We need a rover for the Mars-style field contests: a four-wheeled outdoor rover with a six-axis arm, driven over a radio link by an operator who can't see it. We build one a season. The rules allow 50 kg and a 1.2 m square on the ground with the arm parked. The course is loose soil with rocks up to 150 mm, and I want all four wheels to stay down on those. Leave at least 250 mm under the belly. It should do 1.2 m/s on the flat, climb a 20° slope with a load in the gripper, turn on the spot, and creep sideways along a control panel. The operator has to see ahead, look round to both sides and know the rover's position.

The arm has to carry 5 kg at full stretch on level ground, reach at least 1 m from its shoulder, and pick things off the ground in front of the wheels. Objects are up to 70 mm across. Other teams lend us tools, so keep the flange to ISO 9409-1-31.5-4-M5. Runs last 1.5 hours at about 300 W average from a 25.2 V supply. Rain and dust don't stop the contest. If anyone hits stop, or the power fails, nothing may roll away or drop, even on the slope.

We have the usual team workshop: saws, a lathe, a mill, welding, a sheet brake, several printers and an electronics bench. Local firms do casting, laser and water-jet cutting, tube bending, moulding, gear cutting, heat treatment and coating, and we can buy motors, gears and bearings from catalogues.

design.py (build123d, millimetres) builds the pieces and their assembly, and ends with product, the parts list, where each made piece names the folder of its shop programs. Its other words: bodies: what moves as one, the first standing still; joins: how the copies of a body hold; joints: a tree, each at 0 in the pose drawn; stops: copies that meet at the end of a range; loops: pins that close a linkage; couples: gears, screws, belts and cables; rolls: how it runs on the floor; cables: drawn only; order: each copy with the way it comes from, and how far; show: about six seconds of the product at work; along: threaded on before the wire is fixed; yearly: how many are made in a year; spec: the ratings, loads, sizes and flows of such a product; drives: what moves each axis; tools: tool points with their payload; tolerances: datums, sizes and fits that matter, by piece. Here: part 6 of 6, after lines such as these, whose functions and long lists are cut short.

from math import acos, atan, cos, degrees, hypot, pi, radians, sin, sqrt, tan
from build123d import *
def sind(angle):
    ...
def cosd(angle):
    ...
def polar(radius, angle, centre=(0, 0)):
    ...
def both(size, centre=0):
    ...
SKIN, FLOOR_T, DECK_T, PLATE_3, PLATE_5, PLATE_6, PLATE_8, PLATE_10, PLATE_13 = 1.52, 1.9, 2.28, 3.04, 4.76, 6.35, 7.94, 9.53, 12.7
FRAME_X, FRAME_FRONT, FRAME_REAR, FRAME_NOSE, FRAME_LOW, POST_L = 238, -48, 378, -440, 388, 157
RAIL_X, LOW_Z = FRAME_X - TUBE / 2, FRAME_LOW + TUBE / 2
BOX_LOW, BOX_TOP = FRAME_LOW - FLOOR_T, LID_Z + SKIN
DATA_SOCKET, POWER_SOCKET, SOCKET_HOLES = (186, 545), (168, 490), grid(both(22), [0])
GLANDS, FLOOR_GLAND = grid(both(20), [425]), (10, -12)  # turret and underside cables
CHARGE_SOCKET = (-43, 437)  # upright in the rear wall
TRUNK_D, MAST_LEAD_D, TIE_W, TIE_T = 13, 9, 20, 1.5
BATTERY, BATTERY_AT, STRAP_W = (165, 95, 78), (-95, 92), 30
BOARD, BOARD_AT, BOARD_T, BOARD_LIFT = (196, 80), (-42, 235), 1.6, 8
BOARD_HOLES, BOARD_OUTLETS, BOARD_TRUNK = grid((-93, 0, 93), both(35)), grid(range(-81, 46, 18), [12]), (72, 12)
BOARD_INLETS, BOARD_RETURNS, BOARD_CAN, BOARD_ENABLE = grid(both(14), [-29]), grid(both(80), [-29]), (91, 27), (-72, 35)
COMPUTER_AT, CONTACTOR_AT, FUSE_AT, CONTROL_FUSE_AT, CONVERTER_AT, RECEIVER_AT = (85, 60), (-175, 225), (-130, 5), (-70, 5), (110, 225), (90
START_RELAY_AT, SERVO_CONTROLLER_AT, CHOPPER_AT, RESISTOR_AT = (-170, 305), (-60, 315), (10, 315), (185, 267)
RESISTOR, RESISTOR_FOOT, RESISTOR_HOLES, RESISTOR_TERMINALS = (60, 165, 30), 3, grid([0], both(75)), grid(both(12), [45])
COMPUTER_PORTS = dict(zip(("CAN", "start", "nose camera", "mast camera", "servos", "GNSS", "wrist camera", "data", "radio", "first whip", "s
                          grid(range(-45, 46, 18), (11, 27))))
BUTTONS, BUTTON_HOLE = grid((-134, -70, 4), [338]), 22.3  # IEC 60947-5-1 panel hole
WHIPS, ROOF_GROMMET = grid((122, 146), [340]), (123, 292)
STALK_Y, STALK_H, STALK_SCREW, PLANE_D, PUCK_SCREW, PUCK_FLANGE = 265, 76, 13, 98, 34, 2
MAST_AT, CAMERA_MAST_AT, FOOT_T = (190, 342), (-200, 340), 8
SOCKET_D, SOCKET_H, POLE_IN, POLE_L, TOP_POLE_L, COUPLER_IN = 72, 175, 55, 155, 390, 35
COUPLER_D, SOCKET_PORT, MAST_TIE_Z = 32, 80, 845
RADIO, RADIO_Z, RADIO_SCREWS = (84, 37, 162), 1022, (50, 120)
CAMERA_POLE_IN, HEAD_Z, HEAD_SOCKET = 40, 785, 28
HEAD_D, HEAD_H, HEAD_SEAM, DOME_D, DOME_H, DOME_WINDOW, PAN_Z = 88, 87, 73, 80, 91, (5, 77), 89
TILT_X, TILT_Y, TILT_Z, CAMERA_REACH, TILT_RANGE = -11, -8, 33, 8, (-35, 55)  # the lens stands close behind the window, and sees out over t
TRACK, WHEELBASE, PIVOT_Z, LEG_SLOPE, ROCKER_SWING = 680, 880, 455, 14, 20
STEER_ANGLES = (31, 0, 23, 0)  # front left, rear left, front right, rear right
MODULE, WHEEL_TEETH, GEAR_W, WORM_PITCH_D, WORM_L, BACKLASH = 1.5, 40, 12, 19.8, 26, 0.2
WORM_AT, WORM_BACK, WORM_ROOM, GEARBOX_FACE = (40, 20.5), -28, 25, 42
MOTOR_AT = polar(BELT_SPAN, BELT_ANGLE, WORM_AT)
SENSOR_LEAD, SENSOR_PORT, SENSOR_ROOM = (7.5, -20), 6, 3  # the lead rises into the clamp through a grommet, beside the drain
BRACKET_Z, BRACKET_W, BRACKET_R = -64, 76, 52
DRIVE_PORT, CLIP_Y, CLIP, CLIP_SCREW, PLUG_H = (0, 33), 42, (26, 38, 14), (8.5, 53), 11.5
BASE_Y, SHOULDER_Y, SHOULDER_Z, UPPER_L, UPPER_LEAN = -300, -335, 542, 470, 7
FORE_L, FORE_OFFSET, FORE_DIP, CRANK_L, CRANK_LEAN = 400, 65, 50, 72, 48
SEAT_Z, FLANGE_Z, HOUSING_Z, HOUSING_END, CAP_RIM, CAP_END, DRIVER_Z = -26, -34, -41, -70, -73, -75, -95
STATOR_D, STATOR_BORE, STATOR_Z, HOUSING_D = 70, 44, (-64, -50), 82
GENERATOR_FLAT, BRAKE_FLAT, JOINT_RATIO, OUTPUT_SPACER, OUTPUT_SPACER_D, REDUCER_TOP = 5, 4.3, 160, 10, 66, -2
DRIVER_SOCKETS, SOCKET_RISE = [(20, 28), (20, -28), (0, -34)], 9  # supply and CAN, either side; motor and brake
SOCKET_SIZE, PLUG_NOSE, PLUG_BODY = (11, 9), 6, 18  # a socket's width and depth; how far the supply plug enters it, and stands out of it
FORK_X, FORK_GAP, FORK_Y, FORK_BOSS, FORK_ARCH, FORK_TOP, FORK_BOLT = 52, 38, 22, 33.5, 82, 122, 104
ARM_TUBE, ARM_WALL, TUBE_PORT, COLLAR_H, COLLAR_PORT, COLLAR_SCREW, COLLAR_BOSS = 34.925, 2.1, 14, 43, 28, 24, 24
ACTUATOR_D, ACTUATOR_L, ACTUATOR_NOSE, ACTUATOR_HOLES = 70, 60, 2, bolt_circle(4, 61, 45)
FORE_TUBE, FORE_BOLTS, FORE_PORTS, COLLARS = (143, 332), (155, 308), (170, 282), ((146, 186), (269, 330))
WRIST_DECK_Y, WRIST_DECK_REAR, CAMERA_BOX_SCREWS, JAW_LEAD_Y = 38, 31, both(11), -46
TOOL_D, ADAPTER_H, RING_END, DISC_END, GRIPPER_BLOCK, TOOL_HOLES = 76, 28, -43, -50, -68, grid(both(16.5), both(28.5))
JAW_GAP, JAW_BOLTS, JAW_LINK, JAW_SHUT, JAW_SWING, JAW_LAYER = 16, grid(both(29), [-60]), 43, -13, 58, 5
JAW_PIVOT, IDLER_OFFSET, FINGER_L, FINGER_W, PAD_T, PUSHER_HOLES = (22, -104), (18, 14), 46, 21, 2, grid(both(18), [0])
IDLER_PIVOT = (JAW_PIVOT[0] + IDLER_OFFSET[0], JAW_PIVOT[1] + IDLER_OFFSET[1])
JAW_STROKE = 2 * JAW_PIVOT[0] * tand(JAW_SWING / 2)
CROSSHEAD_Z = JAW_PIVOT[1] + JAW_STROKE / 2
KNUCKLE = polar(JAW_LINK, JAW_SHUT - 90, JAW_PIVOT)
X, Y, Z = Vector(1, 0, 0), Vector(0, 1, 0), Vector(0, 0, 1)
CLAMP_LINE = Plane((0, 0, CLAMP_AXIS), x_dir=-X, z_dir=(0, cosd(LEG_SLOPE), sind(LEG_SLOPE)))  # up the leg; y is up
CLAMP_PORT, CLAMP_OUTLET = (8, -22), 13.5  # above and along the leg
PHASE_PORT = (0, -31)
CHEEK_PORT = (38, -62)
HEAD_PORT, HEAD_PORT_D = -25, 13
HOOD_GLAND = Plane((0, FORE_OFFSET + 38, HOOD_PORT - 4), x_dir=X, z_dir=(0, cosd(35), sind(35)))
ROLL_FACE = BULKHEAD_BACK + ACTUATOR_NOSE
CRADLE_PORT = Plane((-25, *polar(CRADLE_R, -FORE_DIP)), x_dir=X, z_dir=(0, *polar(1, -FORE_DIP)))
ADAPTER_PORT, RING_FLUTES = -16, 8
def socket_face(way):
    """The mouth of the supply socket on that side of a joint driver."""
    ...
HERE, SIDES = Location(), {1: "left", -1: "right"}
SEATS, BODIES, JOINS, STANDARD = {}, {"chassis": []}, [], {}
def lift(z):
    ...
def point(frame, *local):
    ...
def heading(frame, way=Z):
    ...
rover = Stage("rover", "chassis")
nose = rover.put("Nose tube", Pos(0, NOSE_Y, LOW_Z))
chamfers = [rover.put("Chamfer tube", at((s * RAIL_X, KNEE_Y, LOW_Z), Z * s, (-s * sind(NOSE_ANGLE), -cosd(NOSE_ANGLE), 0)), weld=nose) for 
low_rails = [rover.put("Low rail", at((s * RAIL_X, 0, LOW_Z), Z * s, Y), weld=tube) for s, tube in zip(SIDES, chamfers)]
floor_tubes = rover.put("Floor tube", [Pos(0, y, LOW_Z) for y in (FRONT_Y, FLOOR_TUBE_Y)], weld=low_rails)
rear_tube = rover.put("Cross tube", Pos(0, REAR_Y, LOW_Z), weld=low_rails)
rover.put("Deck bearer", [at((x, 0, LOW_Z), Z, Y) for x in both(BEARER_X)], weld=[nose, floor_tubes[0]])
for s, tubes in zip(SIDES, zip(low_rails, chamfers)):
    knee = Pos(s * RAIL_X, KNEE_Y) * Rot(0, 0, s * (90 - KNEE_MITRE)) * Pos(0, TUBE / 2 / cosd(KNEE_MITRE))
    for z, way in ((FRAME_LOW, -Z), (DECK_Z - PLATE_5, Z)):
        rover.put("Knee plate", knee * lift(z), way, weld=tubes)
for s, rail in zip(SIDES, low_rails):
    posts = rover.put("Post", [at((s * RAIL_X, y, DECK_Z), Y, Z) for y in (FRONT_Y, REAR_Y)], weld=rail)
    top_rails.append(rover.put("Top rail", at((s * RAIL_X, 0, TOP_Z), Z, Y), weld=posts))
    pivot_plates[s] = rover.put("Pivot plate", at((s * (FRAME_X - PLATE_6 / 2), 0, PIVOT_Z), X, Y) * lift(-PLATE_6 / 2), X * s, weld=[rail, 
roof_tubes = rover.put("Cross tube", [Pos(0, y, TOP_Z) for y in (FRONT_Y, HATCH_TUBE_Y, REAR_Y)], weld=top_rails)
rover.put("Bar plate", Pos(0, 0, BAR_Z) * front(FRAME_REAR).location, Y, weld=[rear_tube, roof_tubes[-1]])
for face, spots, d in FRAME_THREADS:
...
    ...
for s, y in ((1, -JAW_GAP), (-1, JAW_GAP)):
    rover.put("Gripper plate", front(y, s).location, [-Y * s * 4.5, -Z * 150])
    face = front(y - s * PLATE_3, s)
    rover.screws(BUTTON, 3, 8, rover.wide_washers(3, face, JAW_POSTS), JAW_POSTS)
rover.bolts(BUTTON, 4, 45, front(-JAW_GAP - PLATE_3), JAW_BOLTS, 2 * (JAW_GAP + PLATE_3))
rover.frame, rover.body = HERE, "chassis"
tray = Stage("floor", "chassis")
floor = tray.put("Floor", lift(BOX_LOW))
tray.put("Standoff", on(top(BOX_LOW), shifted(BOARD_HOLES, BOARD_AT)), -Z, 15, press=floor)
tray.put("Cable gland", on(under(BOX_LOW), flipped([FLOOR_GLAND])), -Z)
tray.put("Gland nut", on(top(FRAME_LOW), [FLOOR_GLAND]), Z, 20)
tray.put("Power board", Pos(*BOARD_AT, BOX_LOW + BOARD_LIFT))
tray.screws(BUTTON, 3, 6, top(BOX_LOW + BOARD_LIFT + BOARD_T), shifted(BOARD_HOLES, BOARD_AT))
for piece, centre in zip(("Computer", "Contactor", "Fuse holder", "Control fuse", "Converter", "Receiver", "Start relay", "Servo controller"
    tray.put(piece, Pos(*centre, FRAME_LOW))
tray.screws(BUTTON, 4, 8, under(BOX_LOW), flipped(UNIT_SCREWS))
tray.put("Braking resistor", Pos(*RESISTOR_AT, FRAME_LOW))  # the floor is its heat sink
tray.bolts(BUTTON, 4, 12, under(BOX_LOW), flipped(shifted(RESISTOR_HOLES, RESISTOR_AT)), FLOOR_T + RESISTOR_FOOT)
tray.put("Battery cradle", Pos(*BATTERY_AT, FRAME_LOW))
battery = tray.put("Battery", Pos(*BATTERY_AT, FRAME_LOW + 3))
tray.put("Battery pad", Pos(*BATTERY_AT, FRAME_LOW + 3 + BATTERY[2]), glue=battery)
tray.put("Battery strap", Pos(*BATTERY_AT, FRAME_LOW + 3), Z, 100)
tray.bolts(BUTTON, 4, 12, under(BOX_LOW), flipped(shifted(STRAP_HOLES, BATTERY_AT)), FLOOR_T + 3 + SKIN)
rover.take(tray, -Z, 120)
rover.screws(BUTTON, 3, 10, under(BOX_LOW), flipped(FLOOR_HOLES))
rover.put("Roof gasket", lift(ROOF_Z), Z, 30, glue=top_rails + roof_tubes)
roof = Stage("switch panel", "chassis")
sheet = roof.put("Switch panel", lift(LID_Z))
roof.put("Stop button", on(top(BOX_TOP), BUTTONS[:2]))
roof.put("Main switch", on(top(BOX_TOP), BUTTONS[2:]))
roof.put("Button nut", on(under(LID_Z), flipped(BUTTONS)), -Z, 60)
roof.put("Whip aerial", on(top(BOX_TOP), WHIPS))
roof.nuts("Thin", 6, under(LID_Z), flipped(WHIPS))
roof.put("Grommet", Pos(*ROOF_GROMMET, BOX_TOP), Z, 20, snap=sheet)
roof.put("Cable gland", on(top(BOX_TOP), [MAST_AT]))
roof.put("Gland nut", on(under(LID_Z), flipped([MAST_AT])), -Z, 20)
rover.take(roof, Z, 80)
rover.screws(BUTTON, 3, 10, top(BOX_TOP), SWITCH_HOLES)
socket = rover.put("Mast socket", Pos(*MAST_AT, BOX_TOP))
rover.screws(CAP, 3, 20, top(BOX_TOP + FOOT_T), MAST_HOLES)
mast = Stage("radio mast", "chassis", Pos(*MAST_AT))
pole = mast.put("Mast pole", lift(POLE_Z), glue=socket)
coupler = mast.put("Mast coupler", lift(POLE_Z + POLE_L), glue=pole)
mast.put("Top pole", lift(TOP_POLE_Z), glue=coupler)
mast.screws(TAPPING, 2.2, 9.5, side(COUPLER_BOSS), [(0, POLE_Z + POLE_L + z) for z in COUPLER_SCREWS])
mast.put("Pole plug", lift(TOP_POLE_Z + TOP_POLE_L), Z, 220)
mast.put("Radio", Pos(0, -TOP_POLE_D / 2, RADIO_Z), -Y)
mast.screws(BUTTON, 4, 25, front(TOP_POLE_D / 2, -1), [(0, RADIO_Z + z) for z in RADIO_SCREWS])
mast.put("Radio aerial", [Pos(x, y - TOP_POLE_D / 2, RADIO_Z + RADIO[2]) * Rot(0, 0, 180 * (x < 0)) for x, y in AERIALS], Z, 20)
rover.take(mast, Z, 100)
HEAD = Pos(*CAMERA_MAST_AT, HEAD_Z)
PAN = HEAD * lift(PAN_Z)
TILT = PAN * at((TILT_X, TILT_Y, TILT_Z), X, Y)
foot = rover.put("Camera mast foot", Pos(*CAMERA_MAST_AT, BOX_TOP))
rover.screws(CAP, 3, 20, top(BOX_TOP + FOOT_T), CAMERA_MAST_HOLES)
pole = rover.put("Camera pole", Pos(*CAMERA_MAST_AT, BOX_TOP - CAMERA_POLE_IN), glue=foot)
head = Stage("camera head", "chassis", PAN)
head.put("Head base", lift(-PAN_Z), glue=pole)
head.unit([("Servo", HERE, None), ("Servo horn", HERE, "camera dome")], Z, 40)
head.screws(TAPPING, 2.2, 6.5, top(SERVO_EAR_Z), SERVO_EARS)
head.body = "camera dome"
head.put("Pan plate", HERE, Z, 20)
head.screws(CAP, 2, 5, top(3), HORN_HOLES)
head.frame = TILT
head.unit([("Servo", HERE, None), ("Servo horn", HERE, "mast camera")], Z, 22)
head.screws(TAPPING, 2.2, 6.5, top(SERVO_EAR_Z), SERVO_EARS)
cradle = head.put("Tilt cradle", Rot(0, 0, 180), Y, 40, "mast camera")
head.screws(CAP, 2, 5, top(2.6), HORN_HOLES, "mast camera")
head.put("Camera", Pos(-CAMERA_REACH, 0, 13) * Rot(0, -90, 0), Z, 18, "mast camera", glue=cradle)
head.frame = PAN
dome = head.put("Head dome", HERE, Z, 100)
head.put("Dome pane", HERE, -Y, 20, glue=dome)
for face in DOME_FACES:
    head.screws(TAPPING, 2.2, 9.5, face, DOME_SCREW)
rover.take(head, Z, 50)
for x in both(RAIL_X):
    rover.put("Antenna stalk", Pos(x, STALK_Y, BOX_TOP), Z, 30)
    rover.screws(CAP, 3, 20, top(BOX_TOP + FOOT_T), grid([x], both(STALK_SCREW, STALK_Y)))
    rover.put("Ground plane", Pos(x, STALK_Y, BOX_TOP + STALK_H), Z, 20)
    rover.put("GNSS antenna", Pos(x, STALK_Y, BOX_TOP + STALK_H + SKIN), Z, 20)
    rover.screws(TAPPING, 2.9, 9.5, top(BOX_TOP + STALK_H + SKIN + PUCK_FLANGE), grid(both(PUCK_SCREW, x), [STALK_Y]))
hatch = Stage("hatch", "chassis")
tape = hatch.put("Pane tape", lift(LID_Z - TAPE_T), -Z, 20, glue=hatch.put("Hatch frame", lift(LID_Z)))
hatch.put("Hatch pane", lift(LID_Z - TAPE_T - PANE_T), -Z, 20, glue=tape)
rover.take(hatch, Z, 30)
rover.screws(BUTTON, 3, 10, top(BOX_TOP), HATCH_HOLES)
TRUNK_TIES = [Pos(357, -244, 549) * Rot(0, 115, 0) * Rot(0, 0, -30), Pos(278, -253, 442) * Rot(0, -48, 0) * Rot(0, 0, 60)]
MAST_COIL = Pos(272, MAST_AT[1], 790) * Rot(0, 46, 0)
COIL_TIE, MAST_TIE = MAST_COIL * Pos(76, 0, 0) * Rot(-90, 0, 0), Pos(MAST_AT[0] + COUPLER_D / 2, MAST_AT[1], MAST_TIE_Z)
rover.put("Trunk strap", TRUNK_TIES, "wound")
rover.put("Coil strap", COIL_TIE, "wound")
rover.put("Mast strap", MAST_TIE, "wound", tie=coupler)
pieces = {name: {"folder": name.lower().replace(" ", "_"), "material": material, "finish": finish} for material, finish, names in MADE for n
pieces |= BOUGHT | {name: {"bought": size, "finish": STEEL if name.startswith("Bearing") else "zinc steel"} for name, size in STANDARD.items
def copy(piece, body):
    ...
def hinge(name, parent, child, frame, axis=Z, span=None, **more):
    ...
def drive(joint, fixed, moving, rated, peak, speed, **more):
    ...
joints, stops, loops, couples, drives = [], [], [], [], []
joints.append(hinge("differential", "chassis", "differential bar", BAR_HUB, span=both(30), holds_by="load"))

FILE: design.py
for s, hand in SIDES.items():
    rocker, (foot, head) = f"{hand} rocker", LINK_ENDS[s]
    joints.append(hinge(rocker, "chassis", rocker, PIVOTS[s], span=both(ROCKER_SWING), holds_by="load"))
    stops += [{"joint": rocker, "at": end, "between": [copy("Stop pin", rocker), f"Pivot housing-{1 if s > 0 else 2}"]} for end in both(ROCKER_SWING)]
    joints.append({"name": f"{hand} link", "type": "ball", "on": "differential bar", "moves": f"{hand} link", "at": list(head), "axis": list((head - foot).normalized()),
                   "range": {"tilt": both(30), "lean": both(30), "turn": both(10)}})
    loops.append({"between": [f"{hand} link", rocker], "type": "ball", "at": list(foot), "axis": list(X)})
for corner, angle in zip(CORNERS, STEER_ANGLES):
    name, rocker = CORNER_NAMES[corner], f"{SIDES[corner[0]]} rocker"
    knuckle, wheel, worm, rotor, steering = (f"{name} {part}" for part in ("knuckle", "wheel", "worm", "steering rotor", "steering"))
    k = CORNERS.index(corner) + 1
    joints += [hinge(steering, rocker, knuckle, UNITS[corner], span=both(90, -angle)), hinge(wheel, knuckle, wheel, WHEELS[corner]),
               hinge(worm, rocker, worm, GEARS[corner] * Pos(*WORM_AT)), hinge(rotor, rocker, rotor, GEARS[corner] * Pos(*MOTOR_AT))]
    couples += [{"follows": worm, "drive": steering, "ratio": WHEEL_TEETH, "between": [f"Worm-{k}", f"Worm wheel-{k}"]},
                {"follows": rotor, "drive": worm, "between": [f"Motor pulley-{k}", f"Worm pulley-{k}"], "belt": f"Steering belt-{k}"}]
    drives += [{"joint": steering, "by": [f"Steering motor-{k}", f"Steering motor shaft-{k}"], "rated": 10, "peak": 15, "speed": 60},
               drive(wheel, ("Hub drive", knuckle), ("Hub drive output", wheel), 9, 18, 720, brake=True)]

joints += [
    hinge("base", "chassis", "turret", BASE, span=both(120)),
    hinge("shoulder", "turret", "upper arm", SHOULDER, X, (-8, 102)),
    hinge("elbow", "upper arm", "forearm", FORE, -X, (-8, 112)),
    hinge("crank", "upper arm", "crank", SHOULDER, -X),
    hinge("push rod", "crank", "push rod", ROD),
    hinge("forearm roll", "forearm", "forearm tube", ROLL, span=both(170)),
    hinge("wrist pitch", "forearm tube", "wrist", WRIST, X, both(90, FORE_DIP - 90)),
    hinge("tool roll", "wrist", "tool", TOOL, span=both(180)),
    {"name": "gripper", "type": "slide", "on": "tool", "moves": "crosshead", "at": point(TOOL, 0, 0, CROSSHEAD_Z), "axis": [0, 0, -1], "range": [0, JAW_STROKE]},
    hinge("camera pan", "chassis", "camera dome", PAN, span=both(90)),
    hinge("camera tilt", "camera dome", "mast camera", TILT, -Z, TILT_RANGE),
]
loops.append({"between": ["push rod", "forearm"], "at": point(ROD, UPPER_L, 0, 0), "axis": list(X)})
# Rated: 1 N m at the motor, 160:1, 66 % efficient. The arm at full reach with its payload asks 90 N m of the shoulder.
for k, (name, parent, driven) in enumerate((("base", "chassis", "base"), ("shoulder", "turret", "shoulder"), ("elbow", "turret", "crank")), 1):
    joints.append(hinge(f"{name} rotor", parent, f"{name} rotor", MODULES[name]))
    couples.append({"follows": f"{name} rotor", "drive": driven, "ratio": -JOINT_RATIO, "between": [f"Wave generator-{k}", f"Reducer output-{k}"], "unit": True})
    drives.append({"joint": name, "by": [f"Stator-{k}", f"Rotor-{k}"], "rated": 105, "peak": 190, "speed": 60, "brake": True} | ({"with": "shoulder"} if name == "elbow" else {}))
for s, hand in SIDES.items():
    crank, idler, finger = (f"{hand} {part}" for part in ("jaw crank", "jaw idler", "finger"))
    joints += [hinge(crank, "tool", crank, JAWS[s] * Pos(*JAW_PIVOT)), hinge(idler, "tool", idler, JAWS[s] * Pos(*IDLER_PIVOT)), hinge(finger, crank, finger, JAWS[s] * Pos(*KNUCKLE))]
    loops += [{"between": [idler, finger], "at": point(JAWS[s] * Pos(*KNUCKLE), *IDLER_OFFSET, 0), "axis": list(Y)},
              {"between": [crank, "crosshead"], "type": "slot", "at": point(JAWS[s], 0, CROSSHEAD_Z, 0), "axis": list(Y), "along": heading(JAWS[s], Vector(*polar(1, -JAW_SWING / 2)))}]
drives += [
    drive("forearm roll", ("Actuator", "forearm"), ("Actuator flange", "forearm tube"), 20, 50, 120, brake=True),
    drive("wrist pitch", ("Actuator", "forearm tube"), ("Actuator flange", "wrist"), 20, 50, 120, brake=True),
    drive("tool roll", ("Actuator", "wrist"), ("Actuator flange", "tool"), 20, 50, 120, brake=True),
    drive("gripper", ("Jaw actuator", "tool"), ("Jaw rod", "crosshead"), 650, 800, 7),
    drive("camera pan", ("Servo", "chassis"), ("Servo horn", "camera dome"), 0.1, 0.3, 300),
    drive("camera tilt", ("Servo", "camera dome"), ("Servo horn", "mast camera"), 0.1, 0.3, 300),
]


def run(body, frame, *points):
    return [(body, Vector(point(frame, *p))) for p in points]


def fixed(*points):
    return run("chassis", HERE, *points)


def cable(d, *runs, finish="black rubber"):
    """A smooth lead through the points of its runs."""
    stations = [station for part in runs for station in part]
    ways = [(b - a).normalized() for (_, a), (_, b) in zip(stations, stations[1:])]
    return {"d": d, "finish": finish,
            "through": [[body, list(place), list((before + after).normalized())] for (body, place), before, after in zip(stations, ways[:1] + ways, ways + ways[-1:])]}


def terminal(centre, x, height, rise=16):
    """The last two points of a lead that comes down on a terminal."""
    return [(centre[0] + x, centre[1], FRAME_LOW + height + z) for z in (rise, 0)]


def plug(spot, rise=30):
    return [(BOARD_AT[0] + spot[0], BOARD_AT[1] + spot[1], BOX_LOW + BOARD_LIFT + BOARD_T + z) for z in (rise, 2)]


def port(name):
    """Into that socket of the computer."""
    x, z = COMPUTER_PORTS[name]
    return [(COMPUTER_AT[0] + x, COMPUTER_AT[1] + y, FRAME_LOW + z) for y in (68, 49)]


def driver_plug(way):
    """Into the back of the supply plug on that side of a joint driver."""
    return [tuple(socket_face(way).offset(PLUG_BODY + out).origin) for out in (8, 0)]


def button(k, x=0):
    return [(BUTTONS[k][0] + x, BUTTONS[k][1], BOX_TOP - z) for z in (62, 46)]


def tied(tie, d, way):
    """Through one half of a strap."""
    return [point(tie, way * (d / 2 + 0.2), 0, z) for z in both(TIE_W / 2)]


def coil(radii, angles, z):
    return [point(MAST_COIL, radii[0] * cosd(a), radii[1] * sind(a), z) for a in angles]


# Rails; a lead that is drawn to one plug also serves the plugs beside it
#   battery 25.2 V (29.4 full), 100 A fuse, 16 mm2 leads: feeds the contactor and the control fuse; it is charged in place from the socket in the rear wall
#   drive rail 25.2 V behind the 120 A contactor: 74 A with every drive at its rating and its brake lifted; 57 A with wheels and steering at their peak, 90 A with
#   the whole arm at its peak, which the computer allows only while the wheels stand on their brakes. Twelve fuses on the power board, each sized for the thinnest
#   wire behind it; beside each drive's outlet stands its plug for CAN and enable:
#     four corners, 14 A peak, 15 A fuse, 1.5 mm2: hub drive (own driver, brake and encoder), steering driver (motor, Hall sensors, angle board)
#     base, shoulder, elbow, 19 A peak, 20 A fuse, 2.5 mm2: joint driver (motor, brake, encoder)
#     brake chopper, 25 A, 30 A fuse, 4 mm2: from 30 V it dumps up to 750 W into the braking resistor, whenever the battery is cut off or full;
#       the rover's motion holds 60 J, and a 15 degree descent at full speed gives 210 W before the gearing's losses
#     arm trunk, four pairs that run unspliced from their own fuses: forearm roll, wrist pitch and tool roll actuators (own drivers, brakes, encoders), each 4.2 A
#       rated and 10 A for seconds, 10 A fuse, 1 mm2; jaw actuator, 0.8 A, 2 A fuse, 0.34 mm2, through the tool roll actuator's hollow shaft
#     The leads are threaded through legs, glands and covers with bare crimp contacts, which then latch into their keyed plugs and can be drawn again.
#   control rail 25.2 V, 7.5 A fuse, behind the main switch: converter, and through both stop buttons in series the start relay. On the operator's command the
#     relay charges the drive rail through 10 ohm (3 A), and then feeds the contactor's coil and the enable line. Both return by 10 A plugs on the power board.
#   enable line 25.2 V, 0.5 A resettable fuse, 0.25 mm2 beside each CAN pair: without it every driver shuts its bridge and drops its brake, whatever the drive
#     rail holds. So a stop opens the contactor and closes all ten brakes by itself; releasing the button starts nothing. If the rail stays up after a stop
#     (a welded contactor), the relay trips the battery's protection board.
#   12 V, 8 A from the converter: computer, fan, servo controller (5 V and pulses for the pan and tilt servos)
#   from the computer: 24 V over Ethernet for the radio; Wi-Fi to the two whips; USB for the servo controller, the GNSS receiver and the cameras (the wrist's through the trunk)
#   CAN is terminated on the power board and in the computer
RED = "red plastic"
BATTERY_PLUG = (BATTERY_AT[0], BATTERY_AT[1] + 28)
cables = [
    cable(8, fixed(*terminal(BATTERY_PLUG, -68, 89)[::-1], (-170, 85, 505), (-160, 25, 470), *terminal(FUSE_AT, -18, 30)), finish=RED),
    cable(8, fixed(*terminal(FUSE_AT, 18, 30)[::-1], (-120, 25, 480), (-135, 100, 515), (-160, 195, 490), *terminal(CONTACTOR_AT, 11, 60)), finish=RED),
    cable(8, fixed(*terminal(CONTACTOR_AT, -11, 60)[::-1], (-165, 212, 502), (-110, 205, 470), *plug(BOARD_INLETS[0])), finish=RED),
    cable(8, fixed(*terminal(BATTERY_PLUG, -56, 89)[::-1], (-120, 150, 502), (-62, 195, 465), *plug(BOARD_INLETS[1]))),
    cable(5, fixed(*terminal(BATTERY_PLUG, 56, 89)[::-1], (-38, 160, 515), (-30, 280, 470), *[(CHARGE_SOCKET[0], FRAME_REAR - y, CHARGE_SOCKET[1]) for y in (42, 22)])),
    cable(2, fixed(*terminal(BATTERY_PLUG, 44, 89)[::-1], (-60, 160, 515), (-135, 285, 480), *terminal(START_RELAY_AT, 25, 38))),
    cable(2, fixed(*terminal(START_RELAY_AT, 15, 38)[::-1], (-120, 285, 470), (20, 180, 450), *port("start"))),
    cable(2.5, fixed(*terminal(FUSE_AT, 20, 30)[::-1], (-94, 5, 446), *terminal(CONTROL_FUSE_AT, -8, 30)), finish=RED),
    cable(2.5, fixed(*terminal(CONTROL_FUSE_AT, 8, 30)[::-1], (-60, 25, 485), (-50, 150, 505), (-10, 310, 505), *button(2, -4)), finish=RED),
    cable(2.5, fixed(*button(2, 4)[::-1], (30, 300, 490), (80, 240, 460), *terminal(CONVERTER_AT, -24, 38)), finish=RED),
    cable(2.5, fixed(*plug(BOARD_RETURNS[1])[::-1], (60, 205, 455), (90, 220, 462), *terminal(CONVERTER_AT, -8, 38))),
    cable(2, fixed(*button(2)[::-1], (-32, 338, 505), *button(1, 4)), finish=RED),
    cable(2, fixed(*button(1, -4)[::-1], (-102, 338, 505), *button(0, 4)), finish=RED),
    cable(2, fixed(*button(0, -4)[::-1], (-175, 315, 490), *terminal(START_RELAY_AT, -25, 38)), finish=RED),
    cable(2, fixed(*terminal(START_RELAY_AT, -15, 38)[::-1], (-192, 265, 485), *terminal(CONTACTOR_AT, -13, 60)), finish=RED),  # pre-charge
    cable(2, fixed(*terminal(START_RELAY_AT, -5, 38)[::-1], (-178, 270, 475), *terminal((CONTACTOR_AT[0], CONTACTOR_AT[1] + 15), -6, 60)), finish=RED),
    cable(2, fixed(*terminal(START_RELAY_AT, -4, 38)[::-1], (-150, 300, 465), *plug(BOARD_ENABLE)), finish=RED),
    cable(2, fixed(*terminal(START_RELAY_AT, 5, 38)[::-1], (-145, 255, 460), *plug(BOARD_RETURNS[0]))),
    cable(2, fixed(*terminal((CONTACTOR_AT[0], CONTACTOR_AT[1] + 15), 6, 60)[::-1], (-145, 225, 468), *plug(BOARD_RETURNS[0]))),
    cable(4, fixed(*terminal(CONVERTER_AT, 8, 38)[::-1], (119, 190, 455), (128, 150, 420), *port("supply"))),
    cable(3, fixed(*terminal(CONVERTER_AT, 22, 38)[::-1], (90, 270, 475), (-20, 308, 460), *terminal(SERVO_CONTROLLER_AT, 12, 26))),
    cable(3, fixed(*terminal(SERVO_CONTROLLER_AT, 0, 26)[::-1], (-30, 295, 460), (50, 200, 450), (74, 150, 420), *port("servos"))),
    cable(3, fixed(*terminal(CONVERTER_AT, 24, 38)[::-1], (130, 170, 490), (90, 25, 505), (72, -8, 490), (59, -19, 490))),  # fan
    cable(3, fixed(*plug(BOARD_CAN)[::-1], (52, 222, 450), (45, 150, 420), *port("CAN"))),
    cable(3, fixed(*terminal(RECEIVER_AT, -16, 30)[::-1], (62, 270, 450), (58, 185, 430), *port("GNSS"))),
    cable(5, fixed((DATA_SOCKET[0], -26, DATA_SOCKET[1]), (DATA_SOCKET[0], 0, DATA_SOCKET[1]), (170, 100, 500), (125, 150, 440), (104, 145, 420), *port("data"))),
    cable(5, fixed(*port("nose camera")[::-1], (48, 142, 425), (25, 115, 440), (14, 20, 445), (FLOOR_GLAND[0] + 2, FLOOR_GLAND[1], 410), (FLOOR_GLAND[0] + 2, FLOOR_GLAND[1], 358),
                   (40, -60, 335), (65, -250, 345), (55, -390, 355)), run("chassis", NOSE_CAMERA, (36, 0, -50), (36, 0, -26))),
]
OUTLETS = iter(BOARD_OUTLETS)
cables.append(cable(5, fixed(*plug(next(OUTLETS))[::-1], (-110, 205, 500), (-20, 60, 500), (3, 0, 450), (FLOOR_GLAND[0] - 2.5, FLOOR_GLAND[1], 410), (FLOOR_GLAND[0] - 2.5, FLOOR_GLAND[1], 358),
                             (15, -60, 335)), run("chassis", BASE, (20, 100, DRIVER_Z + SOCKET_RISE / 2), *driver_plug(1))))
for name, body in (("base", "chassis"), ("shoulder", "turret"), ("elbow", "turret")):  # the motor's phases, and the brake
    x, y = DRIVER_SOCKETS[2]
    cables += [cable(4, run(body, MODULES[name], (*PHASE_PORT, STATOR_Z[0] - 3.5), (*PHASE_PORT, CAP_END), (x, y + 2, DRIVER_Z + SOCKET_RISE))),
               cable(1.5, run(body, MODULES[name], (-10, -25, CAP_END - 3), (-8, -31, CAP_END - 4), (x - 4, y, DRIVER_Z + SOCKET_RISE)))]
for s in (-1, 1):  # the loop on the deck is the slack for the base's swing
    x, z = s * GLANDS[1][0], GLANDS[1][1]
    cables.append(cable(7, fixed(*plug(next(OUTLETS))[::-1], (x - 30, 180, 505), (x - 10, 70, 500), (x - 4, 12, 456), (x, -12, z + 5), (x, -35, z), (x, -78, z),
                                 (15 * s - 10, -99 - 4 * s, 420), (-50, -110 - 4.5 * s, 414), (-105, -110 - 4.5 * s, 413), (4.5 * s - 132, -137, 413), (-105, 4.5 * s - 164, 413),
                                 (-50, 4.5 * s - 164, 414), (8 * s - 8, 3 * s - 185, 432)),
                        run("turret", SHOULDER, (s * 15, 120, -76), (s * 25, 95, -62), (s * 45, 50, -62), (s * 75, *CHEEK_PORT), (s * 100, *CHEEK_PORT), (s * 122, 30, -70), (s * 142, 23, -71)),
                        run("turret", MODULES["elbow" if s > 0 else "shoulder"], *driver_plug(s))))

for corner in CORNERS[::-1]:
    s, e = corner
    rocker, knuckle, line = f"{SIDES[s]} rocker", f"{CORNER_NAMES[corner]} knuckle", CLAMPS[corner] * CLAMP_LINE.location
    outlet, outboard = plug(next(OUTLETS))[::-1], s * e  # outboard: along the clamp line's x

    def to_leg(up, across):
        return (fixed(*outlet, (s * 90, 185 + 6 * e, 495 + up), (s * 165, 90 + 6 * e, 495 + up), (s * 170, 28 + 4 * e, 468 + up), (s * 200, 3.5 * e, PIVOT_Z + up), (s * 230, 3.5 * e, PIVOT_Z + up))
                + run(rocker, HERE, (s * 318, 3.5 * e, PIVOT_Z + up)) + run(rocker, LEGS[corner], (s * across, -e * (6 + up / 2), 28), (s * across, -e * 10, 55), (s * across, -e * 10, 400)))

    side_port = run(rocker, line, *[(outboard * x, CLAMP_PORT[0], CLAMP_PORT[1]) for x in (16, 36)])
    to_driver = run(rocker, GEARS[corner] * Pos(*MOTOR_AT), (-24, 20, 10 if outboard < 0 else -24), (-17, 18, -16 if outboard < 0 else -22), (-8, 15.5, -9.1))
    cables += [
        cable(6, to_leg(3, 4), run(rocker, line, (0, 11, 0), (0, CLAMP_OUTLET, -30), (0, CLAMP_OUTLET, -50)), run(rocker, CLAMPS[corner], (0, -72, 22), (0, -84, -20)),
              run(knuckle, WHEELS[corner], (outboard * 78, 120, -26), (outboard * 60, 88, -68), (outboard * 24, 94, -90),
                  *[(0, DRIVE_PORT[1] + y, BRACKET_Z - PLATE_10 - PLUG_H / 2) for y in (44, 28, 6.5)])),
        cable(4, to_leg(-3, -4), run(rocker, line, (-outboard * 3, 9, 5), (outboard * 2, 8, -15)), side_port, to_driver),
        cable(2, run(rocker, CLAMPS[corner], (0, -15, 0.3), (3, -19, 0.3), *[(*SENSOR_LEAD, z) for z in (SENSOR_ROOM, 17)], (4 * -outboard, -23, 27)), side_port, to_driver),
    ]

cables.append(cable(7, fixed(*plug(next(OUTLETS))[::-1], (2, 280, 462), *terminal(CHOPPER_AT, -12, 33))))
for x, (dx, dy) in zip((12, 0), RESISTOR_TERMINALS):
    cables.append(cable(4, fixed(*terminal(CHOPPER_AT, x, 33)[::-1], (50, 320 + dx / 2, 470), (150, 320 + dx / 2, 475), *terminal((RESISTOR_AT[0], RESISTOR_AT[1] + dy), dx, RESISTOR[2] + 8))))

# The arm's trunk, with its spare length in a strapped coil
cables += [
    cable(9, fixed(*plug(BOARD_TRUNK)[::-1], (62, 200, 515), (140, 90, 520), (POWER_SOCKET[0], 10, POWER_SOCKET[1]), (POWER_SOCKET[0], -26, POWER_SOCKET[1]))),
    cable(3, fixed(*port("wrist camera")[::-1], (100, 140, 450), (130, 70, 500), (POWER_SOCKET[0] - 9, 5, POWER_SOCKET[1]), (POWER_SOCKET[0] - 9, -26, POWER_SOCKET[1]))),
    cable(TRUNK_D, fixed((POWER_SOCKET[0], -74, POWER_SOCKET[1]), (174, -110, 502), (208, -160, 528), (262, -205, 550), (310, -232, 562), *tied(TRUNK_TIES[0], TRUNK_D, -1),
                         (405, -238, 526), (422, -238, 484), (400, -240, 441), (350, -243, 424), (314, -245, 427), *tied(TRUNK_TIES[1], TRUNK_D, 1), (256, -248, 489), (274, -248, 530),
                         (312, -248, 549), *tied(TRUNK_TIES[0], TRUNK_D, 1), (392, -252, 516), (402, -256, 482), (383, -259, 449), (345, -261, 430), (310, -261, 425),
                         *tied(TRUNK_TIES[1], TRUNK_D, -1), (240, -263, 483), (220, -265, 522), (180, -262, 541)),
          run("turret", HERE, (146, -264, 577), (108, -285, 625)), run("upper arm", UPPER, (70, 0, 140), (48, 0, 149), (22, 0, FORK_TOP + COLLAR_PORT))),
    cable(9, run("upper arm", UPPER, (22, 0, FORK_TOP + COLLAR_PORT), (8, 0, 154), (0, 0, 175), (0, 0, 390), (0, -2, 428), (0, 8, 443), (0, 24, UPPER_L + HEAD_PORT)),
          run("forearm", FORE, (0, -36, -18), (0, -15, -50), (0, 30, -62), (0, 72, -61)), run("forearm", FORE * HOOD_GLAND.location, (0, 0, -10), (0, 0, 8))),
    cable(5, run("forearm", FORE, (0, -15, -50), (6, 25, -60), (6, 48, -58), (6, 56, ROLL_FACE - ACTUATOR_NOSE - ACTUATOR_L))),
    cable(11, run("forearm", FORE * HOOD_GLAND.location, (0, 0, 8), (0, 0, 30)), run("forearm", HERE, (0, -400, 1123), (0, -450, 1113), (0, -498, 1085)),
          run("forearm tube", HERE, (0, -523, 1041), (0, -516, 995)), run("forearm tube", ROLL, (0, 55, FORE_PORTS[0]), (0, 24, FORE_PORTS[0]))),
    cable(9, run("forearm tube", ROLL, (0, 24, FORE_PORTS[0]), (0, 9, 174), (0, 0, 194), (0, 0, 258), (0, 9, 278), (0, 24, FORE_PORTS[1]))),
    cable(6, run("forearm tube", ROLL, (-3, 24, FORE_PORTS[1]), (-4, 42, FORE_PORTS[1])), run("forearm tube", HERE, (-40, -570, 852), (-92, -590, 802), (-138, -595, 745)),
          run("wrist", HERE, (-159, -600, 675), (-134, -608, 623), (-85, -625, 620)), run("wrist", WRIST, (-48, -60, -80), (-26, -60, -73.5), (-8, -60, -75), (0, -60, -85))),
    cable(6, run("forearm tube", ROLL, (3, 24, FORE_PORTS[1]), (4, 42, FORE_PORTS[1])), run("forearm tube", HERE, (35, -578, 840), (74, -600, 792)),
          run("wrist", HERE, (98, -615, 751), (93, -635, 709), (66, -645, 678)), run("wrist", WRIST, (28, -60, -73.5), (8, -55, -73.5), (0, -35, -73.5))),
    cable(5, run("forearm tube", ROLL, (0, 24, FORE_PORTS[1] - 3), (-2, 44, FORE_PORTS[1] - 5)), run("forearm tube", HERE, (-35, -548, 875), (-62, -556, 852), (-45, -578, 818)),
          run("forearm tube", ROLL * lift(FORE_L) * CRADLE_PORT.location, (0, 0, 12), (0, 0, -4))),
    # The gripper's lead: five loose cores in a sleeve, which twist along the hollow shaft
    cable(4, run("wrist", WRIST, (8, -55, -73.5), (1, JAW_LEAD_Y - 2, -71), (0, JAW_LEAD_Y, -62), (0, JAW_LEAD_Y, -48), (0, -36, -39), (0, -14, -45), (0, -2, -55), (0, 0, -64)),
          run("tool", TOOL, (0, 0, 0), (2, 0, -8), (16, 0, -14), (38, 0, ADAPTER_PORT), (68, 0, -17), (82, -4, -38), (70, -4, -68), (45, 0, -77), (20, 0, -78), (10, 0, GRIPPER_BLOCK - 4))),
]

# Masts and aerials
MAST_PORT = (MAST_AT[0] + SOCKET_D / 2 - 8, MAST_AT[1], BOX_TOP + SOCKET_PORT)
cables += [
    cable(6, fixed(*port("radio")[::-1], (120, 150, 425), (170, 230, 470), (188, 330, 520), (*MAST_AT, 570), (*MAST_AT, 635), (MAST_AT[0] + 9, MAST_AT[1], MAST_PORT[2] - 7), MAST_PORT)),
    cable(MAST_LEAD_D, fixed(MAST_PORT, (245, 340, MAST_PORT[2]), (290, 312, 682), (322, 300, 712), *tied(COIL_TIE, MAST_LEAD_D, 1), *coil((81, 56), (45, 90, 135), 10),
                             *coil((76, 52), (180, 225), 16), *coil((70, 48), (270, 315), 2), *tied(COIL_TIE, MAST_LEAD_D, -1), *coil((66, 38), (55, 100), -8), (232, 364, 800), (217, 349, 816),
                             *tied(MAST_TIE, MAST_LEAD_D, 1), (219, 335, 890), (218, 322, 950), (212, 316, 1000), (212, 316, RADIO_Z))),
    cable(4, fixed(*terminal(SERVO_CONTROLLER_AT, -12, 26)[::-1], (-100, 320, 470), (-175, 330, 495), (*CAMERA_MAST_AT, 535), (*CAMERA_MAST_AT, 600)),
          run("chassis", HEAD, (0, 0, 25), (0, 0, 45), (0, -3, PAN_Z - 23))),
    cable(2.5, run("chassis", HEAD, (2, 2, 28), (3, 2, 42), (14, 6, 58), (14, 14, 78)), run("camera dome", PAN, (14, 14, 6), (0, 14, 15), (-12, TILT_Y + 12, 21), (-16, TILT_Y + 6.3, TILT_Z - 10))),
    cable(2.5, fixed(*port("mast camera")[::-1], (50, 160, 440), (-60, 290, 490), (-172, 322, 495)),
          run("chassis", HEAD, (3.5, -1, 535 - HEAD_Z), (3.5, -1, 600 - HEAD_Z), (3.5, -1, 25), (4, -1, 42), (16, 4, 58), (16, 13, 78)), run("camera dome", PAN, (16, 13, 8), (23, 3, 24)), run("mast camera", PAN, (19, -11, 32), (10, TILT_Y - CAMERA_REACH, TILT_Z))),
]
for k, x in enumerate(both(RAIL_X)):
    way, z = (1 if x < 0 else -1), BOX_TOP + STALK_H
    roof_run = [(x + way * 40, 290, BOX_TOP + 25), (x + way * 75, 295, BOX_TOP + 7), (-110, 295, BOX_TOP + 3), (20, 295, BOX_TOP + 3), (60, 295, BOX_TOP + 7), (95, 294, BOX_TOP + 16)] if x < 0 else [(165, 290, BOX_TOP + 40), (140, 292, BOX_TOP + 20)]
    cables.append(cable(2.5, fixed((x + way * 29, STALK_Y + 14, z + 8), (x + way * 50, STALK_Y + 18, z + 4), (x + way * 55, STALK_Y + 22, z - 18), *roof_run,
                                   (ROOF_GROMMET[0] - way * 8, ROOF_GROMMET[1], BOX_TOP + 4), (ROOF_GROMMET[0] - way * 8, ROOF_GROMMET[1], BOX_TOP - 25), *terminal(RECEIVER_AT, 16 * k, 30, 30))))
for k, (x, y) in enumerate(WHIPS):
    cables.append(cable(2, fixed((x, y, BOX_TOP - 9), (x, y, BOX_TOP - 25), (x + 10, 240, 490), (125, 150, 430), *port(("first whip", "second whip")[k]))))

STRAIGHT = {f"{CORNER_NAMES[corner]} steering": -angle for corner, angle in zip(CORNERS, STEER_ANGLES)}
product = {
    "name": "Four-wheeled outdoor rover with six-axis arm",
    "yearly": 1,
    "pieces": pieces,
    "bodies": BODIES,
    "joins": JOINS,
    "joints": joints,
    "stops": stops,
    "loops": loops,
    "couples": couples,
    "drives": drives,
    "tools": [{"on": "Finger-1", "at": point(JAWS[1], PAD_T + 1, KNUCKLE[1] - FINGER_L + 19, 0), "payload_kg": 5}],
    "rolls": {"along": [0, -1, 0], "wheels": [[f"{CORNER_NAMES[corner]} wheel", f"Tyre-{k}"] for k, corner in enumerate(CORNERS, 1)]},
    "cables": cables,
    "order": rover.steps,
    "tolerances": {"together": [["Turntable", "Cheek"], ["Left elbow plate", "Elbow bulkhead"], ["Right elbow plate", "Elbow bulkhead"],
                                ["Wrist drive plate", "Wrist deck"], ["Wrist idle plate", "Wrist deck"], ["Pivot plate", "Pivot housing"]]},
    "show": [
        {"move": STRAIGHT | {"camera pan": 40, "camera tilt": 25}, "seconds": 0.8},
        {"move": {"roll": 400, "elbow": 20, "camera pan": 0, "camera tilt": -15}, "seconds": 1.2},
        {"move": {"shoulder": 78, "elbow": 66, "wrist pitch": -12, "gripper": JAW_STROKE}, "seconds": 1.4},
        {"move": {"gripper": 8}, "seconds": 0.5},
        {"move": {"shoulder": 25, "elbow": 70, "base": 55, "forearm roll": 60, "wrist pitch": -60, "tool roll": 120}, "seconds": 1.5},
        {"move": {"base": -35, "forearm roll": 0, "wrist pitch": 20, "tool roll": 0} | {joint: 0 for joint in STRAIGHT}, "seconds": 1.4},
    ],
    "spec": {"grams": 50000, "volts": 25.2, "watts": 300, "run_hours": 1.5, "use": "vehicle, outdoor"},
}
